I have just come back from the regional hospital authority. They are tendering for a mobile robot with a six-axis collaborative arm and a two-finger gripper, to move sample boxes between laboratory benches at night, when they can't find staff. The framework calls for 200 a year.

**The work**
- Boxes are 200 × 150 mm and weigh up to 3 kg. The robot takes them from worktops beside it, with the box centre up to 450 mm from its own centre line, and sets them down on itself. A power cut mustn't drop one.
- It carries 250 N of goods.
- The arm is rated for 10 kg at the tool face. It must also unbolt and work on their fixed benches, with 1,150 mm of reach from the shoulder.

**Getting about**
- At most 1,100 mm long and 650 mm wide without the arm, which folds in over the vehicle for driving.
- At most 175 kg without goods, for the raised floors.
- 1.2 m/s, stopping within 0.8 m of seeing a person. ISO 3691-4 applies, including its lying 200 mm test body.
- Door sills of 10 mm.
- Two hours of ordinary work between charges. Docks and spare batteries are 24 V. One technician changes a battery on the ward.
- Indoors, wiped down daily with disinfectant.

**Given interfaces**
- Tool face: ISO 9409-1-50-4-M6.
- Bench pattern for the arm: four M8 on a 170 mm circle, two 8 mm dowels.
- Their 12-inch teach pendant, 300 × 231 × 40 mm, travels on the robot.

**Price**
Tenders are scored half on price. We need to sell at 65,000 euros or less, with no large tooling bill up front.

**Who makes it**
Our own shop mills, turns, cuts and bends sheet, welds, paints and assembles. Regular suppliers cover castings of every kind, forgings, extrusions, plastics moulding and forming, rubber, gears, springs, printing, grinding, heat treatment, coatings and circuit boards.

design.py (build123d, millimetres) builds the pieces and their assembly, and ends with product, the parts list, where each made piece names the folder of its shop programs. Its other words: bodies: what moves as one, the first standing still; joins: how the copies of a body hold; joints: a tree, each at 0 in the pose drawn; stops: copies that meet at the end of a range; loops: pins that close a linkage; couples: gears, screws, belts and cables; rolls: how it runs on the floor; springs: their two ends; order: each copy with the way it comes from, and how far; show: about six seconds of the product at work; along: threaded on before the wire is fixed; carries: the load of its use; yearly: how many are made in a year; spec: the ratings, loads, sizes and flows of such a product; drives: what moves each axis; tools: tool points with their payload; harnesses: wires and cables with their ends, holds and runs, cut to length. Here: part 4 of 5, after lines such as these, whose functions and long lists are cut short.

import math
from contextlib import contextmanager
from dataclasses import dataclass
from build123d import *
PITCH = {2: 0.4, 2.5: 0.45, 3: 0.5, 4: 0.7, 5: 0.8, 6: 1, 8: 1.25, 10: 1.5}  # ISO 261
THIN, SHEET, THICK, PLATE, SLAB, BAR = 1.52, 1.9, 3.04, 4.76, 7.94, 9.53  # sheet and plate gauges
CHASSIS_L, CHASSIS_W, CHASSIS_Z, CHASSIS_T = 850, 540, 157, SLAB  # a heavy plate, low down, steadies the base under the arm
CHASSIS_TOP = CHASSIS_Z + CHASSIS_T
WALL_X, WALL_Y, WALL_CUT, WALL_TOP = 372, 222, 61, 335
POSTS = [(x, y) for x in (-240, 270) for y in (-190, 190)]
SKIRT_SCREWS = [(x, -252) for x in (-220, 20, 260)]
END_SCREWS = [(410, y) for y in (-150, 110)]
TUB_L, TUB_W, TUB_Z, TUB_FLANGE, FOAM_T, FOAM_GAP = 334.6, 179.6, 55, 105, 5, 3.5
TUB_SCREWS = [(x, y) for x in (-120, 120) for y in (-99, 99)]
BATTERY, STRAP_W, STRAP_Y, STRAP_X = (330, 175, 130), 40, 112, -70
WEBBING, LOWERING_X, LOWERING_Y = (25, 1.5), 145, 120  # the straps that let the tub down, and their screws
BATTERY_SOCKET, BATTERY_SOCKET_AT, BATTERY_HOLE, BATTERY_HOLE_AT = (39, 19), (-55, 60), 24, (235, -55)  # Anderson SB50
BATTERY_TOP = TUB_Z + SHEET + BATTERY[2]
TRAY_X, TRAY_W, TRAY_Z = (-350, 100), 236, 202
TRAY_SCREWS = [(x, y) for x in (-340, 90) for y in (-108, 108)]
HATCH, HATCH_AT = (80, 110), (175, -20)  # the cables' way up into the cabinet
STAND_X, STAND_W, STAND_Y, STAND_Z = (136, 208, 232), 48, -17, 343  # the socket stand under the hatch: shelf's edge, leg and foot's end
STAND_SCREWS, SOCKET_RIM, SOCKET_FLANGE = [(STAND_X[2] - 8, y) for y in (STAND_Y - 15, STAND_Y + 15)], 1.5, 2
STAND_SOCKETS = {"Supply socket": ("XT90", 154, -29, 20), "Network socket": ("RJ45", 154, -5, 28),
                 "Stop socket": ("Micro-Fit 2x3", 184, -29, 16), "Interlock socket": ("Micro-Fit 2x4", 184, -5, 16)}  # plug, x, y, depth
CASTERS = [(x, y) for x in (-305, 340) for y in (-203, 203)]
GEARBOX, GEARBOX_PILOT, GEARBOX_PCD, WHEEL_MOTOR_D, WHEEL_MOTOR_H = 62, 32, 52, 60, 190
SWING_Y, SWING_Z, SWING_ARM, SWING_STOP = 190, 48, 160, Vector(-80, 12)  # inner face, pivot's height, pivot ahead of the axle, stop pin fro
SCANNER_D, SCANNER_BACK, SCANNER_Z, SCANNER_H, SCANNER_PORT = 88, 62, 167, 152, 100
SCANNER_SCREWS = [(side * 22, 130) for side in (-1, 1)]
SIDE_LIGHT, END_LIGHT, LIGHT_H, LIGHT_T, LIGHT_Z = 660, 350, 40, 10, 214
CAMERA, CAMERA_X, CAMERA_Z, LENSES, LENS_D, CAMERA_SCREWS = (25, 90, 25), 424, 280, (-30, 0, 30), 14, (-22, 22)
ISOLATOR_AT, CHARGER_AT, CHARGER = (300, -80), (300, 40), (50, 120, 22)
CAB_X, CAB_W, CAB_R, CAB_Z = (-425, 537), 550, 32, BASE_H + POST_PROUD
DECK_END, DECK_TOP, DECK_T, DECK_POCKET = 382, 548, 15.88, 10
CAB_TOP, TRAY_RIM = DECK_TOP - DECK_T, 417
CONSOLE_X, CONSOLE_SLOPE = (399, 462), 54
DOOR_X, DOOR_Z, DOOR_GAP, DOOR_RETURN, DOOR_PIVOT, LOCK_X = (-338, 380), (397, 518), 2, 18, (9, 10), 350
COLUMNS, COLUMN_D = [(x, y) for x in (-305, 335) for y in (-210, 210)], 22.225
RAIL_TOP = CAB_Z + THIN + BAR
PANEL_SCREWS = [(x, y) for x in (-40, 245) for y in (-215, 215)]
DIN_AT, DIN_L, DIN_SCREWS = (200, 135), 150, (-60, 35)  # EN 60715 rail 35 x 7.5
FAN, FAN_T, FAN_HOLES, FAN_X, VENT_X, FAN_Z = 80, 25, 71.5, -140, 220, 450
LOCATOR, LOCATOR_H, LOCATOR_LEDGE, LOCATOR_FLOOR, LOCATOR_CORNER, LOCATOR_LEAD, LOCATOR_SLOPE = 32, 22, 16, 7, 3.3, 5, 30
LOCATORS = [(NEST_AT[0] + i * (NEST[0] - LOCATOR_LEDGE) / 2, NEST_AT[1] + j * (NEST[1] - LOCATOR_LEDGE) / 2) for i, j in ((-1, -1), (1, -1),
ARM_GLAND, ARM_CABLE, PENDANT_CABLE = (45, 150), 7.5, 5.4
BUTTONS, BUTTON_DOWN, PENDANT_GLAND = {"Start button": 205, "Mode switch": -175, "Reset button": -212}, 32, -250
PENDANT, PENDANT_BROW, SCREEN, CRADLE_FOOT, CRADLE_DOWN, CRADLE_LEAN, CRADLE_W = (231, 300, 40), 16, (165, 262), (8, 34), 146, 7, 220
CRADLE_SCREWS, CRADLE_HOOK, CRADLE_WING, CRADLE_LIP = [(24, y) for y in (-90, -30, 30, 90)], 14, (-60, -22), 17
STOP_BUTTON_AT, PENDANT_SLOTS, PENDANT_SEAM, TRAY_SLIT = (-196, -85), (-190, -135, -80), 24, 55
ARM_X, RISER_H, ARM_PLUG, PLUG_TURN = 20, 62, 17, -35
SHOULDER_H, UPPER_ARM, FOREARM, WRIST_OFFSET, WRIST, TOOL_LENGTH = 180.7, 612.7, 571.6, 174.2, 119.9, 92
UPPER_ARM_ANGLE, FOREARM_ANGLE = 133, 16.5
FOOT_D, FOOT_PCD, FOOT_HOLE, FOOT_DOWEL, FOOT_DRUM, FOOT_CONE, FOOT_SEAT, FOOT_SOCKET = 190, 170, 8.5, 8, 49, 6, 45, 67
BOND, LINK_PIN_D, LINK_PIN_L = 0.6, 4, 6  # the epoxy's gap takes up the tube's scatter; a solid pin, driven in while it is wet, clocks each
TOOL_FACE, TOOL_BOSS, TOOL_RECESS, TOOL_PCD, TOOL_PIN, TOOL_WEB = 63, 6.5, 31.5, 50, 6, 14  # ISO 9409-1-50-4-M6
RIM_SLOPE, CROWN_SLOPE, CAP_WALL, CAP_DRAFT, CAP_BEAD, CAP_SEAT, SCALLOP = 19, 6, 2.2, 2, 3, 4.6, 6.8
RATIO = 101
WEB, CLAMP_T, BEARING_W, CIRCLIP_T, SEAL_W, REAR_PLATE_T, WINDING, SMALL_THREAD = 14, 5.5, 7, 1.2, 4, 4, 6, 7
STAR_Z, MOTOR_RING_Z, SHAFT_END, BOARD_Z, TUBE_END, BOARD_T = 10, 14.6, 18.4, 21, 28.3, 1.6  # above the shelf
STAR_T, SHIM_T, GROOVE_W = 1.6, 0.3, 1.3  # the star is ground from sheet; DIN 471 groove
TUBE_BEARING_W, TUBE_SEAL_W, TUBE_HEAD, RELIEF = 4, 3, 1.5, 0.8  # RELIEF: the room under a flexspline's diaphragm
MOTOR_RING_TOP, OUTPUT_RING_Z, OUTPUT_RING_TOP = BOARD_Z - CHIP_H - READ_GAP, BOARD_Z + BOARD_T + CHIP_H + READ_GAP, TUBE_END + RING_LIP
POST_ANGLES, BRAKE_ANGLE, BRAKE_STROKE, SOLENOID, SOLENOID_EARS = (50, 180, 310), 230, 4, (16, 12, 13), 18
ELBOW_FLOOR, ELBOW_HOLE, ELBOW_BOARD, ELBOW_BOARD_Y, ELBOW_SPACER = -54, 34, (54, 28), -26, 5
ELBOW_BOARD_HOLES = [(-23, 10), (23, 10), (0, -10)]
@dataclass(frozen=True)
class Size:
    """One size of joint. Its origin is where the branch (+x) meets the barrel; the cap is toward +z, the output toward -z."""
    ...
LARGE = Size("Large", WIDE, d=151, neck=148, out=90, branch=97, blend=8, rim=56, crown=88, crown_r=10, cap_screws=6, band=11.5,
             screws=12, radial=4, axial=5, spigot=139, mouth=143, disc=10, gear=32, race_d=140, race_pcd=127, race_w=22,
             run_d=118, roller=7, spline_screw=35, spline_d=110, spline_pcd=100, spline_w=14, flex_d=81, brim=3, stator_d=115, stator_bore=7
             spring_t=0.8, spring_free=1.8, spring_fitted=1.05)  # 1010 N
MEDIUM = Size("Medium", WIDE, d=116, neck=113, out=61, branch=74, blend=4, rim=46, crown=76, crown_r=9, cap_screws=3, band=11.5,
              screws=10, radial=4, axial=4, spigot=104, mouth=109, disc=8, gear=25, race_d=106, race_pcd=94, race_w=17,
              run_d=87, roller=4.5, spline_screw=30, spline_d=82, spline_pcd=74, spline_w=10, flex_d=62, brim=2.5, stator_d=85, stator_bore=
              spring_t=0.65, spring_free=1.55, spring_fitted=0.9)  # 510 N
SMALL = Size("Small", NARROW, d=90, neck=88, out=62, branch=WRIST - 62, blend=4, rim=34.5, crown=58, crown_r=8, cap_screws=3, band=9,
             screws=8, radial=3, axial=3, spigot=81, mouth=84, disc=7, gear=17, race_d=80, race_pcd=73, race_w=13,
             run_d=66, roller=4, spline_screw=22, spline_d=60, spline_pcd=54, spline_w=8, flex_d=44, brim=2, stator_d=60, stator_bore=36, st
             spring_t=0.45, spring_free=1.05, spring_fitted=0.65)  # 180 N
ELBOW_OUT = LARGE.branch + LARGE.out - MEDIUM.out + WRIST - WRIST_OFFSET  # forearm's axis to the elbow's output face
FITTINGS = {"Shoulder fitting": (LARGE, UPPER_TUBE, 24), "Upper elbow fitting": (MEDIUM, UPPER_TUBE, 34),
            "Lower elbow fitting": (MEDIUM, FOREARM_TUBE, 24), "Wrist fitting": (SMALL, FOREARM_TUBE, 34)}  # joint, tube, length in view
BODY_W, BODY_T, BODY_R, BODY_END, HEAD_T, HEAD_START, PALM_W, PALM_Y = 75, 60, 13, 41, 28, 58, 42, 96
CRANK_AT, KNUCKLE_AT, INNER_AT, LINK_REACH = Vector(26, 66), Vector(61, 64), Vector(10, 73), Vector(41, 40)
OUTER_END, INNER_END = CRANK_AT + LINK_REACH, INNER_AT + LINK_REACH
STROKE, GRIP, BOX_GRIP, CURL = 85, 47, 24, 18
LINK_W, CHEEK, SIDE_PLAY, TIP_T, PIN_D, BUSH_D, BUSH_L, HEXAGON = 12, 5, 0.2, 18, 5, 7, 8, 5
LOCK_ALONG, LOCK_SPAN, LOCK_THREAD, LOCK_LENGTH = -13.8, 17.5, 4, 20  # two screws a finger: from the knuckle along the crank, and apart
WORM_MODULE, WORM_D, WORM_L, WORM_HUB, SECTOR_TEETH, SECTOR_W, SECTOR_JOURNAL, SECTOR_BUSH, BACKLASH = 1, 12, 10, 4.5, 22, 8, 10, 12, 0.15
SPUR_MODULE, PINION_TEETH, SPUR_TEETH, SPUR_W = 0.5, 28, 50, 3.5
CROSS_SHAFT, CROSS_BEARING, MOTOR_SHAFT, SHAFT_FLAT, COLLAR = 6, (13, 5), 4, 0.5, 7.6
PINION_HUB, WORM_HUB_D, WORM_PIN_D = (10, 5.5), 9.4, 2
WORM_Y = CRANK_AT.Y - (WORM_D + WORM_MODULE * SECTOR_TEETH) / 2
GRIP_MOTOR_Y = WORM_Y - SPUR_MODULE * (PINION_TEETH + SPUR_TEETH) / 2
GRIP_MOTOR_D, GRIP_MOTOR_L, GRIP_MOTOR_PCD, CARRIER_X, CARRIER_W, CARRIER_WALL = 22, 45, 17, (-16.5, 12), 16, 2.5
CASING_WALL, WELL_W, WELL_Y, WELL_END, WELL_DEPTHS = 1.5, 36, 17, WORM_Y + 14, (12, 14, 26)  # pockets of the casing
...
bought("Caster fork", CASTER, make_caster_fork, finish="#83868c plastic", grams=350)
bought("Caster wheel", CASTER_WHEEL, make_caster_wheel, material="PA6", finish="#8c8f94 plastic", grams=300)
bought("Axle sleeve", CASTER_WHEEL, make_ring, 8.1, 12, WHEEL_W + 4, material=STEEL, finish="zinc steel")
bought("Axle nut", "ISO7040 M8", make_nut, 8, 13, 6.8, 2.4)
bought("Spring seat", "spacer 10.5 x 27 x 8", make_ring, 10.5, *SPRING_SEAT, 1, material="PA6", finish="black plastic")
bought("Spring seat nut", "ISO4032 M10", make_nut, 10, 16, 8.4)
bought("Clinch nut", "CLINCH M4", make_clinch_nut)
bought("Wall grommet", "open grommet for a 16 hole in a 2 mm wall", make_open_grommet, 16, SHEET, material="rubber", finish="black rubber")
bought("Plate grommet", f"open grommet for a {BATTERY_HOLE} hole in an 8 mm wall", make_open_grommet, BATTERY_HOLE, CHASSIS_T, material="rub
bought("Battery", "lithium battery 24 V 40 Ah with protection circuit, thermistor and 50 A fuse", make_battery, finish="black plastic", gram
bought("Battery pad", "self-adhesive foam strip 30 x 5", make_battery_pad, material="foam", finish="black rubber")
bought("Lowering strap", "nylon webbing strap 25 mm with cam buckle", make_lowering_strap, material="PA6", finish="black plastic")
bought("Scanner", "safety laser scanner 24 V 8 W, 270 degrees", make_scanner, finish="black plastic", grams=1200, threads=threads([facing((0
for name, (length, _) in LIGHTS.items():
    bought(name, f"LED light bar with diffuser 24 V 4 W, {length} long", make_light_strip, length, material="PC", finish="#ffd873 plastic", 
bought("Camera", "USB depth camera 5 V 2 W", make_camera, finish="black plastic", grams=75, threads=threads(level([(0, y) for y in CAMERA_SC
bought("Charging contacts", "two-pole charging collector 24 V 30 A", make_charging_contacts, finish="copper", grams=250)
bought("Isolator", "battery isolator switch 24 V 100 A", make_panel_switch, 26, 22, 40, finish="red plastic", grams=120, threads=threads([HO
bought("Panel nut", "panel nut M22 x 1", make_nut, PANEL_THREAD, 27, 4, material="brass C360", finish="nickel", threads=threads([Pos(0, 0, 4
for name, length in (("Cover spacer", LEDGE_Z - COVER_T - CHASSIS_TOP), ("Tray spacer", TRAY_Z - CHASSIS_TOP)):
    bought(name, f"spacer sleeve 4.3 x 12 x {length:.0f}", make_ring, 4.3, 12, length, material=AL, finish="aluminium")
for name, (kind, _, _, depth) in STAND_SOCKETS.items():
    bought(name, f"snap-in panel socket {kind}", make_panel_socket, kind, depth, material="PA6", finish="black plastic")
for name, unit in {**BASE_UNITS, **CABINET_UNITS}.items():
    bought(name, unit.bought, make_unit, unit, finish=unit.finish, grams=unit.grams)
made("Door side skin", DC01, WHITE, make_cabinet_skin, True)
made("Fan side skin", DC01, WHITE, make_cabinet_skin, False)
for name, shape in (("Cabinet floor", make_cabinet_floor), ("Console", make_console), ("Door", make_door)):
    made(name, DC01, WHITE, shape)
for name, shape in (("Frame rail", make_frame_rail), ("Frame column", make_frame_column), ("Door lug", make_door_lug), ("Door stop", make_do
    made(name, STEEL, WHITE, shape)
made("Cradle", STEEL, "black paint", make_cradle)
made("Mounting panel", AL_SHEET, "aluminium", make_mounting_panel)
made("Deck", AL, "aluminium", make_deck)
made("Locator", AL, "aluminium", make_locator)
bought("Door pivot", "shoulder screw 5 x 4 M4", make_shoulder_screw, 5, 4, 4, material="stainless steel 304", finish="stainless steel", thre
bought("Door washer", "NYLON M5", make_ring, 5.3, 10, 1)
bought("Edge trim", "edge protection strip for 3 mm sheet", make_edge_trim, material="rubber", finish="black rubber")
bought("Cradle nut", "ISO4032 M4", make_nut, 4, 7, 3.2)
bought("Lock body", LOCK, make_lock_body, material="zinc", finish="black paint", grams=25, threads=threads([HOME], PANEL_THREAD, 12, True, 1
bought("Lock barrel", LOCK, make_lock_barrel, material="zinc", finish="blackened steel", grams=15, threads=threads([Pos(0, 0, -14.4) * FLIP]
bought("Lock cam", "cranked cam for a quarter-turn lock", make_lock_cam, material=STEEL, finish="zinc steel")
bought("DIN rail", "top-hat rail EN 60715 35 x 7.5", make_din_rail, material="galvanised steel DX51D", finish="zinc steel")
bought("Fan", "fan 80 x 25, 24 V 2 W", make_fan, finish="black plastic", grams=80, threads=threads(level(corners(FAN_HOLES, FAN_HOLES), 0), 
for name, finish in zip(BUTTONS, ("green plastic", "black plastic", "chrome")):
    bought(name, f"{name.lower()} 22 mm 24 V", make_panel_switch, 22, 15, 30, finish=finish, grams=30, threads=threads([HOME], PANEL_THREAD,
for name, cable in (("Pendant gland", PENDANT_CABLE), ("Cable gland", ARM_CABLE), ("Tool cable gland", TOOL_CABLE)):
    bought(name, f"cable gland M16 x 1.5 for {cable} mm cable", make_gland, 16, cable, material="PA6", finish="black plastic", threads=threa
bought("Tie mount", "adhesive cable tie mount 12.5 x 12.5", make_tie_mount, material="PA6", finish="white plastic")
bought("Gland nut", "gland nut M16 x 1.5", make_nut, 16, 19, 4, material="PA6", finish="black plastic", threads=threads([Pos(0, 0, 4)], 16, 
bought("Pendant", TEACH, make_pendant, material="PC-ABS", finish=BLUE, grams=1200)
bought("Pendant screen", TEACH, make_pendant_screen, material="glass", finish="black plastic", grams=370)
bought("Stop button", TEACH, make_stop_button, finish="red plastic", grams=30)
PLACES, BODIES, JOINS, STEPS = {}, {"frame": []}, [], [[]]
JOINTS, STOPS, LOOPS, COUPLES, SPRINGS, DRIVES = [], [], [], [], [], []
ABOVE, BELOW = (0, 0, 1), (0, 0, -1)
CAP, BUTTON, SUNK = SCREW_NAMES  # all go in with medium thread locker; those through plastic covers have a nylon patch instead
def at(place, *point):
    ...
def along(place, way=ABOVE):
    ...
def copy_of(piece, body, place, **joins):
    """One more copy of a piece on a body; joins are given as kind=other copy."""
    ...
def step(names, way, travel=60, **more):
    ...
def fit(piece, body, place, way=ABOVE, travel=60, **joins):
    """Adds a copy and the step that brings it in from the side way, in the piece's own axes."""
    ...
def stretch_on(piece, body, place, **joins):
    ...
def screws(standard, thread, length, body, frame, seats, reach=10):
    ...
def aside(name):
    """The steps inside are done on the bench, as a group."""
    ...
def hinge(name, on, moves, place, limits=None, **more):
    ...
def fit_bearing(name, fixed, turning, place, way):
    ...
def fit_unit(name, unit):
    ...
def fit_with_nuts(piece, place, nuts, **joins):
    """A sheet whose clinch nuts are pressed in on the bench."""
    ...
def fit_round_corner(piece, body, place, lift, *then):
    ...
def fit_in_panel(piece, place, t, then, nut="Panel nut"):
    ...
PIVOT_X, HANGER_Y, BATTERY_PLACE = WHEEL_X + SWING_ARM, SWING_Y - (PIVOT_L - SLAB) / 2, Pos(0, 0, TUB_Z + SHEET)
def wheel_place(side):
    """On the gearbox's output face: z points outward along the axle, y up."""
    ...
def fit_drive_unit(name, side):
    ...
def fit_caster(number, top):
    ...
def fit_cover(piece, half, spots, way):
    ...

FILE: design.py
def assemble_base():
    plate = fit("Chassis plate", "frame", Pos(0, 0, CHASSIS_Z))
    for side in (1, -1):  # all chassis welds: MIG, stitched
        fit("Hanger", "frame", facing((PIVOT_X, side * (HANGER_Y - SLAB / 2) + SLAB / 2, SWING_Z), (0, -1, 0), (1, 0, 0)), (0, -1, 0), weld=plate)
    for place in level(POSTS, CHASSIS_TOP):
        fit("Top post", "frame", place, weld=plate)
    for half in HALVES:
        nuts = [place * p * Pos(0, 0, 4 - LIGHT_T - SHEET) for length, place in LIGHTS.values() for p in light_screws(length)]
        fit_with_nuts("Chassis wall", half, [p * FLIP for p in nuts + [p * Pos(0, 0, -2 * SHEET) for p in BRACKET_HOLES]], weld=plate)
    for number, top in enumerate(level(CASTERS, CHASSIS_Z), 1):
        fit_caster(number, top)
    fit_drive_unit("right", -1)
    fit_drive_unit("left", 1)
    fit("Charging contacts", "frame", Pos(*CHARGER_AT, CHASSIS_Z), BELOW)
    screws(CAP, 4, 10, "frame", HOME, level(charger_screws(), CHASSIS_Z - 4, True))
    fit_in_panel("Isolator", Pos(*ISOLATOR_AT, CHASSIS_Z) * FLIP, CHASSIS_T, (0, 0, 150))
    for half in HALVES:
        fit("Scanner", "frame", half * SCANNER_PLACE, (1, 0, 0))
        screws(CAP, 5, 10, "frame", half, [scanner_back(y, z) for y, z in SCANNER_SCREWS])
        for name, (length, place) in LIGHTS.items():
            fit(name, "frame", half * place)
            screws(CAP, 4, 10, "frame", half * place, light_screws(length))
    fit("Wall grommet", "frame", camera_back(WALL_X))
    with aside("camera"):
        fit("Camera bracket", "frame", HOME)
        fit("Camera", "frame", Pos(CAMERA_X, 0, CAMERA_Z))
        screws(CAP, 4, 8, "frame", HOME, level([(CAMERA_X, y) for y in CAMERA_SCREWS], CAMERA_Z - SHEET, True))
    step(["@camera"], (1, 0, 0))
    screws(CAP, 4, 6, "frame", HOME, BRACKET_HOLES)
    fit("Battery tub", "frame", HOME, BELOW)
    screws(CAP, 4, 6, "frame", HOME, level(TUB_SCREWS, CHASSIS_Z - SHEET, True))
    step([copy_of("Lowering strap", "frame", Pos(x, 0)) for x in about(2 * LOWERING_X)], BELOW)
    screws(BUTTON, 4, 8, "frame", HOME, level(corners(2 * LOWERING_X, 2 * LOWERING_Y), CHASSIS_Z - WEBBING[1], True))
    fit("Battery", "frame", BATTERY_PLACE, travel=300)
    fit("Plate grommet", "frame", Pos(*BATTERY_HOLE_AT, CHASSIS_Z))
    with aside("strap"):
        fit("Battery pad", "frame", Pos(STRAP_X, 0, BATTERY_TOP + FOAM_GAP), BELOW, glue=fit("Battery strap", "frame", Pos(STRAP_X, 0)))
    step(["@strap"], ABOVE, 200)
    screws(CAP, 4, 8, "frame", HOME, level([(STRAP_X, y) for y in about(2 * STRAP_Y)], CHASSIS_TOP + SHEET))
    step([copy_of("Tray spacer", "frame", p) for p in level(TRAY_SCREWS, CHASSIS_TOP)], ABOVE)
    fit_with_nuts("Electronics tray", Pos(0, 0, TRAY_Z), level(TRAY_NUTS, 0, True))
    screws(BUTTON, 4, 45, "frame", HOME, level(TRAY_SCREWS, ON_TRAY))
    for name, unit in BASE_UNITS.items():
        fit_unit(name, unit)
    with aside("socket stand"):
        stand = fit("Socket stand", "frame", HOME)
        for name, (_, x, y, _) in STAND_SOCKETS.items():
            fit(name, "frame", Pos(x, y, STAND_Z), snap=stand)
    step(["@socket stand"], ABOVE, 200)
    screws(CAP, 4, 10, "frame", HOME, level(STAND_SCREWS, CHASSIS_TOP + THICK))


def cover_base():
    for half in HALVES:
        fit_cover("Side skirt", half, SKIRT_SCREWS, (0, -1, 0))
        fit_cover("End cover", half, END_SCREWS, (1, 0, 0))
    fit("Upper shell", "frame", HOME, travel=150)


# ---------------------------------------------------------------- cabinet
PENDANT_PLACE = CONSOLE * CRADLE_BED


def assemble_cabinet():
    pivots = [Pos(*DOOR_HINGE, DOOR_Z[0] + DOOR_GAP - 1.05), Pos(*DOOR_HINGE, DOOR_Z[1] - DOOR_GAP + 1.2) * Rot(0, 180, 0)]
    with aside("cabinet"):  # all cabinet welds: MIG, ground flush outside
        floor = fit("Cabinet floor", "frame", Pos(0, 0, CAB_Z))
        rails = {1: fit("Frame rail", "frame", Pos(0, 0, CAB_Z + THIN), weld=floor), -1: fit("Frame rail", "frame", Pos(0, 0, RAIL_TOP) * FLIP, BELOW, weld=floor)}
        for x, y in COLUMNS:
            fit("Frame column", "frame", Pos(x, y, RAIL_TOP), weld=rails[y // abs(y)])
        skin = fit("Door side skin", "frame", HOME, (0, -1, 0), 300, weld=floor)
        for pivot in pivots:
            fit("Door lug", "frame", pivot * Pos(0, 0, -PLATE), (0, 1, 0), 20, weld=skin)
        stop = fit("Door stop", "frame", facing((DOOR_X[1], THIN - CAB_W / 2, DOOR_Z[0] + 21), (0, 1, 0), (1, 0, 0)), travel=20, weld=skin)
        fit("Fan side skin", "frame", HOME, (0, 1, 0), 300, weld=floor)
        fit("Console", "frame", HOME, travel=200, weld=skin)
        with aside("door"):
            door = fit("Door", "door", HOME)
            lock = [copy_of("Lock body", "door", LOCK_PLACE), copy_of("Lock barrel", "lock", LOCK_PLACE)]
            step(lock, along(LOCK_PLACE))
            fit("Panel nut", "door", LOCK_PLACE * Pos(0, 0, -THIN) * FLIP)
        fit("Door washer", "frame", pivots[0], (0, -1, 0))
        step(["@door"], (0, -1, 0))
        for pivot in pivots:
            fit_round_corner("Door pivot", "frame", pivot, 10, (0, 120, 0))
        fit_round_corner("Lock cam", "lock", LOCK_PLACE, -24, (-100, 0, 0), (0, 0, 150))
        screws(CAP, 4, 8, "lock", LOCK_PLACE, [Pos(0, 0, -14.5) * FLIP])
        fit_in_panel("Pendant gland", CONSOLE * Pos(BUTTON_DOWN + 20, PENDANT_GLAND), THIN, (0, 200, 0), "Gland nut")
        for name, y in BUTTONS.items():
            fit_in_panel(name, CONSOLE * Pos(BUTTON_DOWN, y), THIN, (-120, -y, 0))
        fit("Cradle", "frame", CONSOLE)
        screws(BUTTON, 4, 8, "frame", CONSOLE, level(CRADLE_SCREWS, SHEET))
        for seat in level(CRADLE_SCREWS, -THIN, True):
            fit("Cradle nut", "frame", CONSOLE * seat, travel=20)
        fit("Fan", "frame", FAN_PLACE * Pos(0, 0, -THIN), BELOW)
        screws(BUTTON, 4, 12, "frame", FAN_PLACE, level(corners(FAN_HOLES, FAN_HOLES), 0))
    step(["@cabinet"], ABOVE)
    screws(CAP, 10, 25, "frame", HOME, level(POSTS, RAIL_TOP))
    fit_with_nuts("Mounting panel", Pos(0, 0, RAIL_TOP), level(PANEL_NUTS, 0, True))
    stretch_on("Edge trim", "frame", Pos(*HATCH_AT, RAIL_TOP))
    screws(CAP, 4, 8, "frame", HOME, level(PANEL_SCREWS, ON_PANEL))
    rail = fit("DIN rail", "frame", Pos(*DIN_AT, ON_PANEL), travel=200)
    screws(BUTTON, 4, 6, "frame", Pos(*DIN_AT), level([(0, y) for y in DIN_SCREWS], ON_PANEL + 1))
    for name, unit in CABINET_UNITS.items():
        if unit.on_rail:
            step([copy_of(name, "frame", place, snap=rail) for place in unit.places], ABOVE, 200)
        else:
            fit_unit(name, unit)
    hinge("door", "frame", "door", pivots[0] * FLIP, [0, round(DOOR_SWING)], after={"lock": 90})
    hinge("lock", "door", "lock", LOCK_PLACE, [0, 90], holds_by=lock)  # stops and detent are the bought lock's own
    STOPS.extend({"joint": "door", "at": end, "between": [door, other]} for end, other in ((0, stop), (round(DOOR_SWING), skin)))


def close_cabinet():
    with aside("deck"):
        fit("Deck", "frame", Pos(0, 0, CAB_TOP))
        riser = fit("Riser", "frame", Pos(ARM_X, 0, DECK_TOP))
        screws(CAP, 8, 30, "frame", Pos(ARM_X, 0), circle(FOOT_PCD, 4, CAB_TOP, 45, down=True))
        step([copy_of("Foot dowel", "frame", Pos(ARM_X, 0) * p, press=riser) for p in circle(FOOT_PCD, 2, DECK_TOP + RISER_H - 11)], ABOVE)
        nest = [Pos(x, y, DECK_TOP) * Rot(0, 0, 90 * k) for k, (x, y) in enumerate(LOCATORS)]
        step([copy_of("Locator", "frame", p) for p in nest], ABOVE)
        screws(SUNK, 5, 16, "frame", Pos(0, 0, LOCATOR_FLOOR), nest)
        fit("Cable gland", "frame", Pos(*ARM_GLAND, DECK_TOP))
    step(["@deck"], ABOVE)
    screws(SUNK, 8, 30, "frame", HOME, level(COLUMNS, DECK_TOP))
    step([copy_of("Pendant", "frame", PENDANT_PLACE, rests="Cradle-1"), copy_of("Pendant screen", "frame", PENDANT_PLACE * Pos(-18 - SCREEN[0] / 2, 0, PENDANT[2] - 3)),
          copy_of("Stop button", "frame", PENDANT_PLACE * Pos(*STOP_BUTTON_AT, PENDANT[2]))], along(PENDANT_PLACE, (-1, 0, 0)), 150)


# ---------------------------------------------------------------- arm
def in_arm_plane(degrees):
    x, z = polar(1, degrees)
    return Vector(x, 0, z)


FOOT_PLACE = Pos(ARM_X, 0, DECK_TOP + RISER_H)
UPPER_WAY, FORE_WAY = in_arm_plane(UPPER_ARM_ANGLE), in_arm_plane(FOREARM_ANGLE)
J1 = facing(at(FOOT_PLACE, 0, 0, SHOULDER_H), ABOVE, (0, 1, 0))
J2 = facing(at(J1, LARGE.branch + LARGE.out, 0, 0), (0, 1, 0), UPPER_WAY)
J3 = facing(at(J2, UPPER_ARM, 0, 0), (0, 1, 0), -UPPER_WAY)
ELBOW = facing(at(J3, 0, 0, -MEDIUM.out - ELBOW_OUT), (0, -1, 0), FORE_WAY)
ELBOW_BOARD_PLACE = ELBOW * Pos(0, ELBOW_BOARD_Y, ELBOW_FLOOR + ELBOW_SPACER)
J4 = facing(at(ELBOW, FOREARM, 0, 0), (0, -1, 0), -FORE_WAY)
J5 = facing(at(J4, 0, 0, -WRIST), (-1, 0, 0), (0, -1, 0))
J6 = facing(at(J5, 0, 0, -WRIST), ABOVE, (-1, 0, 0))
TOOL = J6 * Pos(0, 0, -TOOL_LENGTH) * HALF_TURN
GRIPPER = facing(TOOL.position, (0, -1, 0), (-1, 0, 0))
ELBOW_BEND = UPPER_ARM_ANGLE - FOREARM_ANGLE


@dataclass(frozen=True)
class Drive:
    size: Size
    frame: Location
    housing: str  # the body that carries the housing, and the one that carries the output
    output: str
    rated: float  # N m
    peak: float
    speed: float  # degrees a second
    limits: tuple = (-360, 360)


AXES = {"base": Drive(LARGE, J1, "shoulder", "frame", 270, 330, 120),
        "shoulder": Drive(LARGE, J2, "upper arm", "shoulder", 270, 330, 120),
        "elbow": Drive(MEDIUM, J3, "upper arm", "forearm", 135, 150, 180, (-160 - ELBOW_BEND, 160 - ELBOW_BEND)),  # the module turns 360 each way; at 160 the controller keeps the links apart
        "wrist 1": Drive(SMALL, J4, "forearm", "wrist 1", 38, 54, 180),
        "wrist 2": Drive(SMALL, J5, "wrist 1", "wrist 2", 38, 54, 180),
        "wrist 3": Drive(SMALL, J6, "wrist 2", "hand", 38, 54, 180)}
MODULES = {}  # for each axis, the copies that its wires end on


def branch_mount(s):
    """Where the wires to the next joint are tied, on the motor's wall inside the branch"""
    return facing((s.room / 2 + 1, 0, s.shelf - 7), (1, 0, 0), (0, 0, -1))


def build_module(name, mate):
    """One joint, built on the bench: motor from the cap end, reducer from the output end, then brake, encoders and board.
    Its output stands at the angle of the socket, mate, that it goes into."""
    drive = AXES[name]
    s, c, frame, fixed, output, rotor = drive.size, drive.size.core, drive.frame, drive.housing, drive.output, f"{name} rotor"
    z = lambda height: frame * Pos(0, 0, height)
    shelf, (front_clip, rear_clip) = z(s.shelf), circlip_heights(s)
    clocked = facing(frame.position, along(frame), along(mate, (1, 0, 0)))
    with aside(f"{name} module"):
        housing = fit(f"{s.name} housing", fixed, frame)
        stator = fit(f"{s.name} stator", fixed, z(s.stack_z), travel=s.d, glue=housing)
        with aside(rotor):
            shaft = fit(f"{s.name} rotor shaft", rotor, frame)
            magnets = fit(f"{s.name} rotor", rotor, z(s.stack_z), glue=shaft)
            fit(f"{c.name} tube seal", rotor, z(s.spline_z), BELOW, press=shaft)
            JOINS.append([fit_bearing(f"{c.name} tube bearing", rotor, output, z(s.shelf + SHAFT_END - TUBE_BEARING_W), ABOVE), shaft, "press"])
        step([f"@{rotor}"], along(frame), s.d)
        fit_bearing(f"{c.name} bearing", fixed, rotor, z(s.web_z + CLAMP_T), BELOW)
        fit(f"{c.name} circlip", rotor, z(front_clip), BELOW)
        clamp = fit(f"{c.name} clamp plate", fixed, z(s.web_z), BELOW)
        screws(SUNK, 3, 12, fixed, frame, circle(c.clamp_pcd, 3, s.web_z, 30, down=True))
        fit(f"{c.name} shaft seal", fixed, z(s.web_z), BELOW, press=clamp)
        wave = fit(f"{s.name} wave generator", rotor, z(s.spline_z), BELOW, glue=shaft)  # retaining compound takes up the play of its flats
        fit(f"{s.name} circular spline", fixed, z(s.spline_z), BELOW)
        step([copy_of(f"{s.name} inner race", fixed, frame), copy_of(f"{s.name} outer race", output, clocked)], along(frame, BELOW))
        screws(CAP, s.axial, s.spline_screw, fixed, frame, spline_screw_seats(s))
        flex = fit(f"{s.name} flexspline", output, clocked * Pos(0, 0, s.brim_z), BELOW)
        with aside(f"{name} output"):
            flange = fit(f"{s.name} output flange", output, clocked)
            fit(f"{s.name} output seal", output, z(s.brim_z - 2.5))
        step([f"@{name} output"], along(frame, BELOW))
        screws(CAP, s.axial, flange_screw_length(s), output, clocked, flange_screw_seats(s))
        tube = fit(f"{s.name} cable tube", output, frame, BELOW, 1.4 * s.d, glue=flange)
        fit_bearing(f"{c.name} bearing", fixed, rotor, shelf, ABOVE)
        plate = fit(f"{s.name} bearing plate", fixed, shelf, travel=s.crown)
        fit("Lead grommet", fixed, shelf * Pos(0, s.lead_r), travel=s.crown, glue=plate)
        screws(CAP, 3, 10, fixed, shelf, circle(s.rear_pcd, 4, REAR_PLATE_T, 15))
        fit(f"{c.name} friction ring", rotor, z(s.shelf + BEARING_W))
        star = fit(f"{c.name} brake star", f"{name} brake star", z(s.shelf + STAR_Z) * Rot(0, 0, BRAKE_ANGLE))
        washer = fit(f"{s.name} disc spring", rotor, z(s.shelf + STAR_Z + STAR_T))
        fit(f"{c.name} brake shim", rotor, z(rear_clip - SHIM_T))
        fit(f"{c.name} circlip", rotor, z(rear_clip))
        fit(f"{c.name} motor encoder ring", rotor, shelf)
        fit_round_corner("Ring screw", rotor, shelf * ring_screw(c, True) * Pos(0, 0, 4), 10, along(frame) * s.crown)
        pin = shelf * solenoid_place(c) * facing((SOLENOID[0] - 2, 0, STAR_Z + 1 - REAR_PLATE_T), (-1, 0, 0))
        brake = [copy_of("Brake solenoid", fixed, shelf * solenoid_place(c)), copy_of("Brake pin", f"{name} brake pin", pin)]
        step(brake, along(frame), s.crown)
        screws(CAP, 3, 6, fixed, shelf, solenoid_screws(c, 2))
        step([copy_of("Board spacer", fixed, shelf * p) for p in board_posts(c, REAR_PLATE_T)], along(frame))
        board = fit(f"{c.name} drive board", fixed, z(s.shelf + BOARD_Z))
        screws(CAP, 3, 22, fixed, shelf, board_posts(c, BOARD_Z + BOARD_T))
        fit(f"{c.name} output encoder ring", output, shelf)
        fit_round_corner("Ring screw", output, shelf * ring_screw(c, False) * Pos(0, 0, 4), 5, along(frame) * s.crown)
        _, last = (fit(f"{c.name} wire guard", output, mouth, press=tube) for mouth in (z(-s.out) * FLIP, z(s.shelf + OUTPUT_RING_TOP)))
        fit(f"{s.name} slide ring", output, z(-s.out), BELOW)
        mount = fit("Tie mount", fixed, frame * branch_mount(s), glue=housing) if fixed == "upper arm" else None
    on, moves = (output, fixed) if s is LARGE else (fixed, output)
    hinge(name, on, moves, z(-s.out), drive.limits)
    hinge(rotor, fixed, rotor, frame)
    hinge(f"{name} slip clutch", rotor, f"{name} brake star", frame, holds_by=[washer, star])  # the star slips when the pin catches it at speed
    JOINTS.append({"name": f"{name} brake", "type": "slide", "on": fixed, "moves": f"{name} brake pin", "at": pin.position, "axis": along(pin), "range": [0, BRAKE_STROKE], "holds_by": brake})
    COUPLES.append({"follows": rotor, "drive": name, "ratio": RATIO if s is LARGE else -RATIO, "between": [wave, flex], "unit": True})
    DRIVES.append({"joint": name, "by": [stator, magnets], "rated": drive.rated, "peak": drive.peak, "speed": drive.speed, "brake": True})
    MODULES[name] = {"board": board, "stator": stator, "solenoid": brake[0], "last": last, "mount": mount}


def close_socket(s, body, face, holder):
    screws(SUNK, s.radial, 4 * s.radial - 2, body, HOME, band_screws(s, face))
    stretch_on(f"{s.name} band", body, face, press=holder)

def fit_link(body, tube, first, second, start, end):
    """The pins lie on the side away from the door."""
    _, d, length = SHAPES[tube]
    start, end = (facing(face.position, along(face), (0, 1, 0)) for face in (start, end))
    place = start * Pos(0, 0, FITTINGS[first][2])
    with aside(f"{body} link"):
        pipe = fit(tube, body, place)
        fit(first, body, start, BELOW, glue=pipe)
        fit(second, body, end, BELOW, glue=pipe)
        for hole in tube_pins(d, length):
            fit("Link pin", body, place * hole * Pos(0, 0, -LINK_PIN_L - 0.2), travel=20, press=pipe)
    step([f"@{body} link"], along(start))


def fit_cap(s, body, frame):
    step([copy_of(f"{s.name} gasket", body, frame * Location(rim_plane(s, -0.1)))], along(frame))
    fit(f"{s.name} cap", body, frame)
    screws(BUTTON, 3, 12, body, frame, cap_screw_places(s, CAP_SEAT), s.crown)


def assemble_arm():
    face = {name: drive.frame * branch_face(drive.size) for name, drive in AXES.items()}
    forearm_face = ELBOW * branch_face(MEDIUM)
    for name, mate in zip(AXES, (FOOT_PLACE, face["base"], ELBOW, face["wrist 2"], face["wrist 3"], TOOL)):
        build_module(name, mate)
    foot = fit("Foot", "frame", FOOT_PLACE)
    screws(CAP, 8, 60, "frame", FOOT_PLACE, circle(FOOT_PCD, 4, FOOT_SEAT, 45))
    fit("Arm socket", "frame", FOOT_PLACE * FOOT_PORT)
    fit("Arm plug", "frame", FOOT_PLACE * FOOT_PORT * Rot(0, 0, PLUG_TURN))
    step(["@base module"], ABOVE)
    close_socket(LARGE, "frame", FOOT_PLACE * Pos(0, 0, FOOT_H), foot)
    step(["@shoulder module"], along(J2))
    close_socket(LARGE, "shoulder", face["base"], "Large housing-1")
    fit_link("upper arm", "Upper arm tube", "Shoulder fitting", "Upper elbow fitting", face["shoulder"], face["elbow"])
    close_socket(LARGE, "upper arm", face["shoulder"], "Large housing-2")
    step(["@elbow module"], UPPER_WAY)
    close_socket(MEDIUM, "upper arm", face["elbow"], "Medium housing-1")
    elbow = fit("Elbow housing", "forearm", ELBOW)
    step([copy_of("Elbow spacer", "forearm", ELBOW * post) for post in ELBOW_POSTS], along(ELBOW), 150)
    fit("Elbow board", "forearm", ELBOW_BOARD_PLACE, travel=150)
    screws(CAP, 3, 12, "forearm", ELBOW_BOARD_PLACE, level(ELBOW_BOARD_HOLES, BOARD_T), 150)
    fit("Tool cable gland", "forearm", ELBOW * ELBOW_PORT)
    close_socket(MEDIUM, "forearm", ELBOW * Pos(0, 0, -ELBOW_OUT) * FLIP, elbow)
    fit_link("forearm", "Forearm tube", "Lower elbow fitting", "Wrist fitting", forearm_face, face["wrist 1"])
    close_socket(MEDIUM, "forearm", forearm_face, elbow)
    for number, name in enumerate(("wrist 1", "wrist 2", "wrist 3"), 1):
        step([f"@{name} module"], along(face[name], BELOW))
        close_socket(SMALL, AXES[name].housing, face[name], f"Small housing-{number}")
    with aside("tool flange"):
        flange = fit("Tool flange", "hand", TOOL)
        fit("Force sensor", "hand", TOOL * Pos(0, 0, TOOL_WEB), glue=flange)
        fit("Sensor seal", "hand", TOOL * Pos(0, 0, TOOL_BOSS - 2), BELOW, glue=flange)
        fit("Tool socket", "hand", TOOL * TOOL_PORT)
    step(["@tool flange"], BELOW)
    close_socket(SMALL, "hand", TOOL * Pos(0, 0, TOOL_H), flange)


def cap_arm():
    for drive in AXES.values():
        fit_cap(drive.size, drive.housing, drive.frame)
    fit_cap(MEDIUM, "forearm", ELBOW)


# ---------------------------------------------------------------- gripper
# Two screws lock each coupler on its stop: the long fingers are too heavy for the springs. With short pads they come out, and the fingers can curl round the work.
# 150 N on the outside of a long finger's tip pull 2.7 kN on each; a button head M4 of class 10.9 bears 7.3, and has 8 mm of thread in the toe.
LOCKS = {name: [f"{name} lock screw {k}" for k in (1, 2)] for name in ("right", "left")}
PARALLEL, UNLOCKED = {"right curl": 0, "left curl": 0}, dict.fromkeys(LOCKS["right"] + LOCKS["left"], 32 * 360)
SIDES = {"Right": GRIPPER, "Left": GRIPPER * Rot(0, 180, 0)}
GRIP_BOARD_PLACE = GRIPPER * Pos(GRIP_BOARD_AT) * FLIP


def across(x, y, way=1):
    """A place on the cross shaft's or the motor's axis, with z along it."""
    return facing((x, y, 0), (way, 0, 0), (0, 1, 0))


def fit_finger(hand):
    side, name = SIDES[hand], hand.lower()
    crank, coupler, tip, inner = (f"{name} {link}" for link in ("crank", "coupler", "finger", "inner link"))
    pivot = lambda point, z=0.0: side * Pos(point.X, point.Y, z)
    knuckle = pivot(KNUCKLE_AT) * Rot(0, 0, heading(CRANK))
    lever = fit("Crank", crank, pivot(CRANK_AT) * Rot(0, 0, heading(CRANK)), (1, 0, 0))
    JOINS.append([fit("Crank shaft", crank, pivot(CRANK_AT) * Rot(0, 0, SECTOR_TURN + 90) * Rot(0, 90, 0), (-1, 0, 0), press=lever), f"{hand} sector-1", "press"])
    with aside(coupler):
        bar = fit("Coupler", coupler, knuckle * Rot(0, 0, KNEE))
        for turn in (HOME, FLIP):
            fit("Pivot bush", coupler, knuckle * turn * Pos(0, 0, HEAD_T / 2 - BUSH_L), press=bar)
    spring = fit("Finger spring", crank, knuckle, (1, 0, 0))
    step([f"@{coupler}"], along(knuckle, (0, 1, 0)))
    fit("Long pivot pin", crank, knuckle * Pos(0, 0, -20), press=lever)
    for lock, seat in zip(LOCKS[name], LOCK_SEATS):
        screws(BUTTON, LOCK_THREAD, LOCK_LENGTH, lock, knuckle, [seat], 3)
    link = fit("Inner link", inner, pivot(INNER_AT) * Rot(0, 0, heading(LINK_REACH)), (1, 0, 0))
    fit("Long pivot pin", inner, pivot(INNER_AT, -20), press=link)
    with aside(tip):
        phalanx = fit("Fingertip", tip, side)
        for turn in (HOME, FLIP):
            step([copy_of("Pivot bush", tip, pivot(p) * turn * Pos(0, 0, TIP_T / 2 - BUSH_L), press=phalanx) for p in (INNER_END, OUTER_END)], along(side * turn))
        fit("Finger bracket", tip, side, (1, 0, 0))
        screws(SUNK, 4, 18, tip, side, pad_screw_places())
        finger = fit("Long finger", tip, side * FINGER_PLACE)
        screws(SUNK, 4, 18, tip, side * FINGER_PLACE, level(FINGER_SCREWS, FINGER_T / 2))
        fit("Finger pad", tip, side * FINGER_PLACE * facing((FINGER_L - 3 - PAD_L / 2, FINGER_W / 2, 0), (0, 1, 0), (1, 0, 0)), glue=finger)
    step([f"@{tip}"], along(side, (0, 1, 0)))
    fit("Short pivot pin", coupler, pivot(OUTER_END, -HEAD_T / 2), press=bar)
    fit("Short pivot pin", inner, pivot(INNER_END, -HEAD_T / 2), press=link)
    hinge("grip" if hand == "Right" else crank, "hand", crank, pivot(CRANK_AT), [0, GRIP], after=PARALLEL)
    JOINTS.extend({"name": lock, "type": "screw", "on": coupler, "moves": lock, "at": (knuckle * seat).position, "axis": along(knuckle * seat),
                   "pitch": PITCH[LOCK_THREAD], "range": [0, UNLOCKED[lock]], "comes_out": True} for lock, seat in zip(LOCKS[name], LOCK_SEATS))
    hinge(f"{name} curl", crank, coupler, knuckle * FLIP, [0, CURL], after=UNLOCKED)
    hinge(tip, coupler, tip, pivot(OUTER_END))
    hinge(inner, "hand", inner, pivot(INNER_AT))
    LOOPS.append({"between": [tip, inner], "at": pivot(INNER_END).position, "axis": along(side)})
    STOPS.extend({"joint": f"{name} curl", "at": end, "between": [bar, lever]} for end in (0, CURL))
    (_, on_crank), (_, on_coupler) = torsion_legs()
    SPRINGS.append({"copy": spring, "from": [crank, at(knuckle, on_crank)], "to": [coupler, at(knuckle, on_coupler)]})


def fit_casing(piece, place):
    casing = fit(piece, "hand", place)
    for bush, pivot in (("Pivot bush", INNER_AT), ("Sector bush", CRANK_AT)):
        step([copy_of(bush, "hand", place * Pos(k * pivot.X, pivot.Y, HEAD_T / 2 - BUSH_L), press=casing) for k in (1, -1)], along(place))
    return casing


def assemble_gripper():
    (left, right), mount = CARRIER_X, TOOL * FLIP
    motor_face = GRIPPER * across(right - CARRIER_WALL, GRIP_MOTOR_Y) * Rot(0, 0, 90)
    with aside("coupling"):
        coupling = fit("Coupling", "hand", mount)
        fit("Tool dowel", "hand", mount * circle(TOOL_PCD, 1, -5, -45)[0], BELOW, press=coupling)
    step(["@coupling"], BELOW)
    screws(CAP, 6, 12, "hand", mount, circle(TOOL_PCD, 4, 3.5))
    with aside("gripper"):
        back = fit_casing("Back casing", SIDES["Left"])
        step([copy_of("Carrier dowel", "hand", GRIPPER * p, press=back) for p in level(CARRIER_DOWELS, -WELL_DEPTHS[1] - CARRIER_DOWEL_L / 2)], along(GRIPPER))
        with aside("grip drive"):
            fit("Drive carrier", "hand", GRIPPER)
            fit_bearing("Cross shaft bearing", "hand", "cross shaft", GRIPPER * across(left, WORM_Y), BELOW)
            fit_bearing("Cross shaft bearing", "hand", "cross shaft", GRIPPER * across(right, WORM_Y, -1), BELOW)
            motor = [copy_of("Grip motor", "hand", motor_face), copy_of("Grip motor shaft", "grip motor", GRIPPER * across(right, GRIP_MOTOR_Y))]
            step(motor, along(motor_face, BELOW))
            screws(SUNK, 2, 6, "hand", GRIPPER, MOTOR_SCREWS)
            fit("Cross shaft", "cross shaft", GRIPPER * across(0, WORM_Y), travel=80)
            spur = fit("Spur gear", "cross shaft", GRIPPER * across(right, WORM_Y) * Rot(0, 0, 180 / SPUR_TEETH))
            pinion = fit("Pinion", "grip motor", GRIPPER * across(right, GRIP_MOTOR_Y))
            fit("Set screw", "grip motor", GRIPPER * across(right, GRIP_MOTOR_Y) * PINION_SCREW * Pos(0, 0, MOTOR_SHAFT / 2 - SHAFT_FLAT + 4 - PINION_HUB[0] / 2))
            for hand, side in SIDES.items():
                worm = fit(f"{hand} worm", "cross shaft", side * across(CRANK_AT.X, WORM_Y))
                fit("Worm pin", "cross shaft", side * across(CRANK_AT.X, WORM_Y) * WORM_PIN * Pos(0, 0, -WORM_HUB_D / 2 - 5), travel=12, press=worm)
                step([copy_of(f"{hand} sector", f"{hand.lower()} crank", side * Pos(CRANK_AT) * Rot(0, 0, SECTOR_TURN))], along(side, (0, 1, 0)))
        step(["@grip drive"], along(GRIPPER))
        screws(CAP, 3, 10, "hand", GRIPPER, level(CARRIER_SCREWS, -WELL_DEPTHS[1] - 4, True))
        with aside("front casing"):
            front = fit_casing("Front casing", GRIPPER)
            fit("Lamp lens", "hand", GRIPPER * Pos(*LAMP_AT, BODY_T / 2), glue=front)
            fit("Grommet", "hand", GRIPPER * facing((BODY_W / 2, *CABLE_PORT), (1, 0, 0)))
            fit("Gripper board", "hand", GRIP_BOARD_PLACE)
            screws(CAP, 2, 4, "hand", GRIP_BOARD_PLACE, level(GRIP_BOARD_HOLES, BOARD_T))
        step(["@front casing"], along(GRIPPER))
        screws(CAP, 4, 20, "hand", GRIPPER, level([(k * CASING_SCREW[0], CASING_SCREW[1]) for k in (1, -1)], HEAD_T / 2 - 5))
    step(["@gripper"], BELOW)
    screws(CAP, 5, 35, "hand", GRIPPER, casing_bolt_seats(), PALM_Y)
    hinge("cross shaft", "hand", "cross shaft", GRIPPER * across(0, WORM_Y))
    hinge("grip motor", "hand", "grip motor", motor_face)
    for hand in SIDES:
        fit_finger(hand)
    STOPS.append({"joint": "grip", "at": 0, "between": ["Right sector-1", back]})
    COUPLES.append({"follows": "cross shaft", "drive": "grip", "ratio": -SECTOR_TEETH, "between": ["Right worm-1", "Right sector-1"]})
    COUPLES.append({"follows": "left crank", "drive": "cross shaft", "ratio": -1 / SECTOR_TEETH, "between": ["Left sector-1", "Left worm-1"]})
    COUPLES.append({"follows": "grip motor", "drive": "cross shaft", "ratio": -SPUR_TEETH / PINION_TEETH, "between": [pinion, spur]})
    # 0.5 N m x 39.3 x 0.42. After the pivots' friction the peak leaves 90 to 115 N on each long finger
    DRIVES.append({"joint": "grip", "by": motor, "rated": 8, "peak": 12, "speed": 78, "brake": True})  # no brake yet: the worms lock themselves down to a friction of 0.08


# ================================================================ wiring
# Rails. Power wires are silicone, which bears 68 A at AWG8, 38 at AWG12, 29 at AWG14, 16 at AWG18 and 12 at AWG20.
#   24 V  battery, 50 A fuse, isolator, power board. Its fuses are electronic and are reset from the pendant, with the covers on: wheels 25 A, cabinet 40 A,
#         computer, safety, router and lights 3 A each. The interlock lets either the arm or the wheels run, so the battery gives 40 A at most.
#         The safety relay is fed by the "Stop loop".
#   48 V  the converter, always on: 32 A in at 21 V for the controller's 615 W. Its 3 A outlet keeps the controller alive, which makes 24 V for pendant, buttons and fan.
#   48 V  its 20 A outlet, two contactors in series, the controller's precharge and chopper, the "Arm cable", then down the arm from board to board:
#         13 A mean and 20 A for seconds. As far as the elbow each pole has two cores and two contacts (2 x 14 A in the M17 plug). Each board makes 12, 5 and 3.3 V.
#   48 V  the elbow board's 10 A fuse: the wrists, and the force sensor, which makes the tool socket's 24 V.
#   24 V  the elbow board's converter and 1.5 A fuse: gripper 1 A.
# Loads
#   joint motors      the bridge on each joint's board, J3; "... motor" leads: 15, 11 and 2.9 A rated by size
#   joint brakes      the same board's J4; "... brake" leads. They hold without power.
#   joint encoders    two chips on each board read the rings; the twisted bus pair takes the angles to the arm controller
#   gripper motor     the gripper board's J2, with its Hall sensors; "Grip motor" leads: 1.6 A rated, 2.4 A while it tightens; fed by the "Tool cable"
#   wheel motors      the wheel controller, with their brakes; "Right wheel" and "Left wheel"
#   wheel encoders    differential, in screened cables of their own: "Right encoder" and "Left encoder" to the wheel controller, "Wheel counts" on to the safety controller
#   scanners          the safety controller; "Front scanner" and "Rear scanner". It picks their fields by the wheel counts,
#                     and hands the scans to the computer by the "Safety network"
#   gyro, lights      the power board, which the computer reads and commands by "Wheel bus" and "Power bus". Camera and speaker: the computer.
#   reset button      the safety relay, which picks up only if both contactors' mirror contacts have closed; "Buttons" and "Contactor 1" and "2"
#   fan, start, mode  the arm controller; "Fan" and "Buttons"
# Safety circuit: stop, torque-off and interlock signals have two channels each, and a broken wire stops
#   stop button       "Pendant cable" and "Arm stop" to the safety relay. The arm brakes, and half a second later the relay drops both contactors.
#                     Its instant contacts tell the safety controller by the "Stop loop" and "Base stop loop".
#   wheels            for the button or a scanner the safety controller drops QUICK_STOP in "Wheel stop" at once. The wheels brake at 1.3 m/s2, 0.92 s from 1.2 m/s;
#                     it takes their torque off when the counts stand, and after 1.2 s at the latest.
#   interlock         "Base interlock" and "Arm interlock". A person in a scanner's outer field drops SLOW, the arm's reduced mode, and in the inner field GUARD, its stop.
#                     The wheels get torque only while the arm's STOWED outputs say that it is folded over the deck, and GUARD stays dropped while they have it.
HARNESSES, UNITS = [], {**BASE_UNITS, **CABINET_UNITS}
FREE_LENGTHS = {  # mm from end or hold to the next
    "Battery": [100, 120, 250, 305], "Charger": [115, 230], "Wheel supply": [115], "Right wheel": [275], "Left wheel": [160], "Right encoder": [280], "Left encoder": [200],
    "Wheel counts": [195], "Base supply outlet": [165], "Base stop loop": [190, 265], "Base interlock": [175, 285], "Base network": [170, 390], "Arm interlock": [340],
    "Computer supply": [135], "Safety supply": [115], "Router supply": [150, 135], "Light 1": [105, 145], "Light 2": [110, 210], "Light 3": [340, 160], "Light 4": [225, 150],
    "Wheel stop": [145], "Wheel bus": [120], "Power bus": [105], "Front scanner": [385, 305], "Rear scanner": [220], "Camera": [440, 220], "Computer network": [145],
    "Safety network": [160], "Sound": [130], "Cabinet supply": [195], "Logic supply": [110], "Contactor supply": [225], "Contactor bridge": [160], "Motor supply": [270],
    "Stop loop": [140, 220], "Arm stop": [260], "Contactor 1": [155], "Contactor 2": [60], "Arm network": [265], "Fan": [130], "Buttons": [325, 430, 220, 240, 405],
    "Pendant cable": [150, 400, 3900], "Arm cable": [205, 585], "Large motor": [37], "Medium motor": [39], "Small motor": [70], "Wide brake": [60], "Narrow brake": [55],
    "Base link": [335], "Shoulder link": [290], "Upper arm link": [95, 525, 75], "Elbow link": [250], "Forearm link": [705], "Wrist 1 link": [225], "Wrist 2 link": [225],
    "Sensor link": [205], "Tool socket": [25], "Grip motor": [70], "Tool cable": [110, 375, 205, 470, 40, 490, 355, 5]}


def wire_end(copy, by, place, **more):
    return {"on": copy, "by": by, "at": place.position, "out": along(place), "row": along(place, (1, 0, 0)), **more}


def plug(unit, name, number=1):
    by, place = UNITS[unit].sockets[name][0], UNITS[unit].places[number - 1]
    return wire_end(f"{unit}-{number}", by, place * UNITS[unit].mouth(name), **({"pitch": 11} if by == "ferrule" else {"keyed": f"label {name}"}))


def on_board(axis, ref, **more):
    return {"board": MODULES[axis]["board"], "ref": ref, **more}


def on_elbow(ref):
    return {"board": "Elbow board-1", "ref": ref, "fitted_in_place": True}


def tie(copy, point, way):
    return {"tie": copy, "at": point, "along": way}


def mount(host, x, y, z, turn=0, bundle=4):
    """Sticks a tie mount on the host, and ties the bundle to it."""
    place = Pos(x, y, z) * Rot(0, 0, turn)
    return tie(fit("Tie mount", "frame", place, travel=200, glue=f"{host}-1"), at(place, 0, 0, TIE_MOUNT[1] + bundle / 2 + 0.2), along(place, (1, 0, 0)))


def mount_on(unit, x, y, **more):
    return mount(unit, x, y, UNITS[unit].at[2] + UNITS[unit].size[2], **more)


def last_put():
    return STEPS[0][-1]["put"][0]


def gland(copy, place):
    return {"by": copy, "at": at(place, 0, 0, 4), "along": along(place)}


def harness(name, after, start, way, end, cores, cover="sleeve", cable=None, lengths=None):
    """Wires or a cable from one end to the other, pin to like pin, by way of points and holds. cores: net, size and colour, amps."""
    free, holds = iter(FREE_LENGTHS[lengths or name]), {}
    run = ["a", next(free)]
    for stop in way:
        if isinstance(stop, dict):
            holds[f"hold {len(holds) + 1}"] = stop
            run += [f"hold {len(holds)}", next(free)]
        else:
            run.append(stop)
    HARNESSES.append({"name": name, "after": after, "ends": {"a": start, "b": end}, "holds": holds, "runs": [{"via": [*run, "b"], **({"cover": cover} if cover and not cable else {})}]})
    if cable:
        pinned = {"cores": [[net, str(pin), str(pin), colour, amps] for pin, (net, colour, amps) in enumerate(cores, 1)]} if cores else {"amps": 0.5}
        HARNESSES[-1]["cables"] = [{"kind": cable[0], "d": cable[1], "from": "a", "to": "b", **pinned}]
    else:
        HARNESSES[-1]["wires"] = [[net, f"a.{pin}", f"b.{pin}", size, amps] for pin, (net, size, amps) in enumerate(cores, 1)]


def link(name, *route, **more):
    harness(name, last_put(), *route, **more)


def feed(size, amps, plus="+24V", minus="GND"):
    return [(plus, f"{size} red".strip(), amps), (minus, f"{size} black".strip(), amps)]


def signals(size, *nets, amps=0.1):
    return [(net, f"{size} {colour}".strip(), amps) for net, colour in zip(nets, ("white", "blue", "orange", "violet", "grey", "brown", "yellow", "pink"))]


def pairs_of(*nets):
    return [f"{net}_{side}" for net in nets for side in "PN"]


def over_stand(name):
    by, x, y, _ = STAND_SOCKETS[name]
    return wire_end(f"{name}-1", by, Pos(x, y, STAND_Z + SOCKET_FLANGE))


def under_stand(name):
    """The network socket is a coupler; the others take the base's wires on their contacts."""
    by, x, y, depth = STAND_SOCKETS[name]
    return wire_end(f"{name}-1", by if by == "RJ45" else "lead", Pos(x, y, STAND_Z - depth) * FLIP)


STOP_CHANNELS, SCREEN_DRAIN = ("STOP_1", "RETURN_1", "STOP_2", "RETURN_2"), ("SCREEN", "grey", 0.01)
STOP_LOOP = [*feed("AWG22", 0.8), *signals("AWG22", *STOP_CHANNELS)]
INTERLOCK = signals("AWG24", "GUARD_1", "GUARD_2", "SLOW_1", "SLOW_2", "STOWED_1", "STOWED_2", "GND")
COUNT_CABLE, NETWORK = ("4x2x0.14 screened twisted-pair data cable", 5), ("Cat6", 5.5)
SCANNER_CABLE = ("2x0.25 + 4x0.14 screened cable", 5.4)  # its supply cores lie behind the safety controller's fuse

def wire_base():
    """Most of it lies over the electronics tray, and all is laid before the covers go on"""
    power, light = "Power board", feed("AWG22", 0.2)
    on_plate, on_tray = (lambda x, y, **more: mount("Chassis plate", x, y, CHASSIS_TOP, **more)), (lambda x, y, **more: mount("Electronics tray", x, y, ON_TRAY, **more))
    switch = [wire_end("Isolator-1", "screw", Pos(ISOLATOR_AT[0], y, CHASSIS_Z + 40)) for y in about(11, ISOLATOR_AT[1])]
    ends = {"battery": wire_end("Battery-1", "SB50", BATTERY_PLACE * BATTERY_MOUTH, fitted_in_place=True), "out": switch[0], "in": switch[1], "board": plug(power, "battery")}
    fork, (trunk, to_switch, to_board, switched) = {"at": (*BATTERY_HOLE_AT, CHASSIS_TOP + 25), "along": ABOVE}, FREE_LENGTHS["Battery"]
    HARNESSES.append({"name": "Battery", "after": last_put(), "ends": ends, "holds": {"fork": fork},
                      "runs": [{"via": ["battery", trunk, "fork"], "cover": "sleeve"}, ["fork", to_switch, (268, -64, 235), "in"], ["fork", to_board, (195, -62, 245), (90, -82, 282), "board"],
                               ["board", switched, (85, -98, 280), (265, -95, 245), "out"]],
                      "wires": [[net, start, end, f"AWG8 silicone {colour}", 40]
                                for net, start, end, colour in (("BATTERY", "battery.1", "in.1", "red"), ("+24V", "out.1", "board.1", "red"), ("GND", "battery.2", "board.2", "black"))]})
    link("Charger", wire_end("Charging contacts-1", "lead", Pos(*CHARGER_AT, CHASSIS_Z)), [(282, 35, 192), on_plate(220, 24, bundle=10), (140, 15, 225), (80, -15, 272)], plug(power, "charger"), feed("AWG12 silicone", 20))
    link("Wheel supply", plug(power, "wheels"), [(15, 18, 280)], plug("Wheel controller", "supply"), feed("AWG12 silicone", 21))
    motor = [*feed("AWG18 silicone", 5.2, "MOTOR_1", "MOTOR_2") * 2, *feed("AWG24", 0.4, "+24V", "BRAKE")]
    encoder = [*feed("", 0.1, "+5V"), *signals("", *pairs_of("COUNT_A", "COUNT_B")), SCREEN_DRAIN]
    for number, (name, side, way, apart) in enumerate((("right", -1, [(26, -120, 305), (36, -10, 305)], [(62, -120, 315), (62, -25, 315)]),
                                                       ("left", 1, [(34, 116, 300)], [(64, 108, 315)])), 1):
        power_lead, encoder_lead = (Pos(x, 0) * wheel_place(side) * facing((0, WHEEL_MOTOR_H, -GEARBOX / 2), (0, 1, 0), (1, 0, 0)) for x in about(WHEEL_MOTOR_D / 2))
        link(f"{name.title()} wheel", wire_end(f"Wheel gearmotor-{number}", "lead", power_lead), way, plug("Wheel controller", name), motor)
        link(f"{name.title()} encoder", wire_end(f"Wheel gearmotor-{number}", "lead", encoder_lead), apart, plug("Wheel controller", f"{name} encoder"), encoder, cable=COUNT_CABLE)
    link("Computer supply", plug(power, "computer"), [(-100, 8, 290)], plug("Computer", "supply"), feed("AWG20", 1.7))
    link("Safety supply", plug(power, "safety"), [(-103, -75, 286)], plug("Safety controller", "supply"), feed("AWG20", 1.7))
    link("Router supply", plug(power, "router"), [(-80, -25, 265), mount_on("Computer", -175, 12), (-260, 4, 265)], plug("Router", "supply"), feed("AWG22", 0.3))
    for number, (piece, half, way) in enumerate((("Side light", 1, [(28, -105, 258), on_tray(77, -111), (125, -150, 220)]), ("Side light", 2, [(-38, 5, 260), mount_on("Wheel controller", -35, 72, turn=90), (-60, 125, 250), (-125, 175, 228)]),
                                                 ("End light", 1, [(30, -30, 262), (34, 38, 255), (130, 75, 225), on_plate(230, 85), (320, 82, 215)]),
                                                 ("End light", 2, [(-75, -108, 262), (-140, -114, 225), on_tray(-240, -110), (-325, -112, 223)])), 1):
        back = HALVES[half - 1] * LIGHTS[piece][1] * Pos(LIGHT_LEAD, 0) * FLIP
        link(f"Light {number}", plug(power, f"light {number}"), way, wire_end(f"{piece}-{half}", "lead", back), light)
    link("Wheel stop", plug("Safety controller", "wheels"), [(-98, -2, 295)], plug("Wheel controller", "stop"), signals("AWG24", *STOP_CHANNELS, "QUICK_STOP", "GND"))
    link("Wheel counts", plug("Safety controller", "counts"), [(-112, 9, 312)], plug("Wheel controller", "counts"),
         [*signals("", *pairs_of("RIGHT_A", "RIGHT_B", "LEFT_A", "LEFT_B")), SCREEN_DRAIN], cable=COUNT_CABLE)
    bus = signals("AWG24", "CAN_H", "CAN_L", "GND")
    link("Wheel bus", plug("Computer", "bus"), [(-98, 65, 288)], plug("Wheel controller", "bus"), bus, cover="twisted")
    link("Power bus", plug("Wheel controller", "bus on"), [(-15, -8, 270)], plug(power, "bus"), bus, cover="twisted")
    scan = [*feed("", 0.35), *((net, f"{colour} 0.14 mm2", amps) for net, colour, amps in signals("", "FIELD_1", "FIELD_2", "DATA_A", "DATA_B"))]
    for number, (name, way) in enumerate((("Front", [(270, 130, 265), mount_on("Wheel controller", 5, 97, bundle=SCANNER_CABLE[1]), (-100, 90, 275), (-160, 15, 310)]), ("Rear", [(-290, -145, 285), (-240, -105, 310)])), 1):
        port = HALVES[number - 1] * scanner_back(0, SCANNER_PORT, -4)
        link(f"{name} scanner", wire_end(f"Scanner-{number}", "lead", port), way, plug("Safety controller", f"scanner {number}"), scan, cable=SCANNER_CABLE)
    link("Camera", wire_end("Camera-1", "lead", camera_back(CAMERA_X - CAMERA[0] / 2)), [(320, 10, 290), (200, 70, 260), mount_on("Wheel controller", 10, 83), (-120, 95, 310)], plug("Computer", "camera"), [], cable=("USB cable", 4))
    link("Computer network", plug("Computer", "net"), [(-248, 80, 312)], plug("Router", "computer"), [], cable=NETWORK)
    link("Safety network", plug("Safety controller", "net"), [(-240, -8, 315)], plug("Router", "safety"), [], cable=NETWORK)
    link("Sound", plug("Computer", "sound"), [(-247, -18, 285)], plug("Speaker", "sound"), feed("AWG22", 1.1, "SOUND_1", "SOUND_2"), cover="twisted")
    link("Base supply outlet", plug(power, "cabinet"), [(75, -52, 290), (120, -38, 280)], under_stand("Supply socket"), feed("AWG8 silicone", 32))
    link("Base stop loop", plug("Safety controller", "loop"), [(-130, -85, 290), mount_on(power, -10, -72, bundle=5.5), (60, -72, 240), (160, -40, 260)], under_stand("Stop socket"), STOP_LOOP)
    link("Base interlock", plug("Safety controller", "arm"), [(-130, -52, 288), mount_on(power, -20, -56, bundle=5.5), (55, -38, 240), (160, -10, 250)], under_stand("Interlock socket"), INTERLOCK)
    link("Base network", plug("Router", "arm"), [(-265, 48, 298), mount_on("Computer", -175, 50, bundle=5.5), (-20, 45, 305), (70, 25, 290), (125, 5, 258)], under_stand("Network socket"), [], cable=NETWORK)


def pendant_coil():
    """The pendant's cable, 4.5 m from plug to pendant, lies in three flat turns in the tray."""
    x, r, half, points = (CONSOLE_X[1] + CAB_X[1] - THIN) / 2, 29, 235, []
    for turn in range(4):
        z = CAB_Z + THIN + 4.5 + 8 * turn
        points += [(x + r, -120, z), (x + r, 0, z), (x + r, 120, z), *[(x + dx, half + dy, z) for dx, dy in (polar(r, angle) for angle in range(0, 181, 45))]]
        if turn < 3:
            points += [(x - r, 120, z + 2), (x - r, 0, z + 4), (x - r, -120, z + 6), *[(x + dx, dy - half + 60, z + 8) for dx, dy in (polar(r, angle) for angle in range(180, 361, 45))]]
    return points
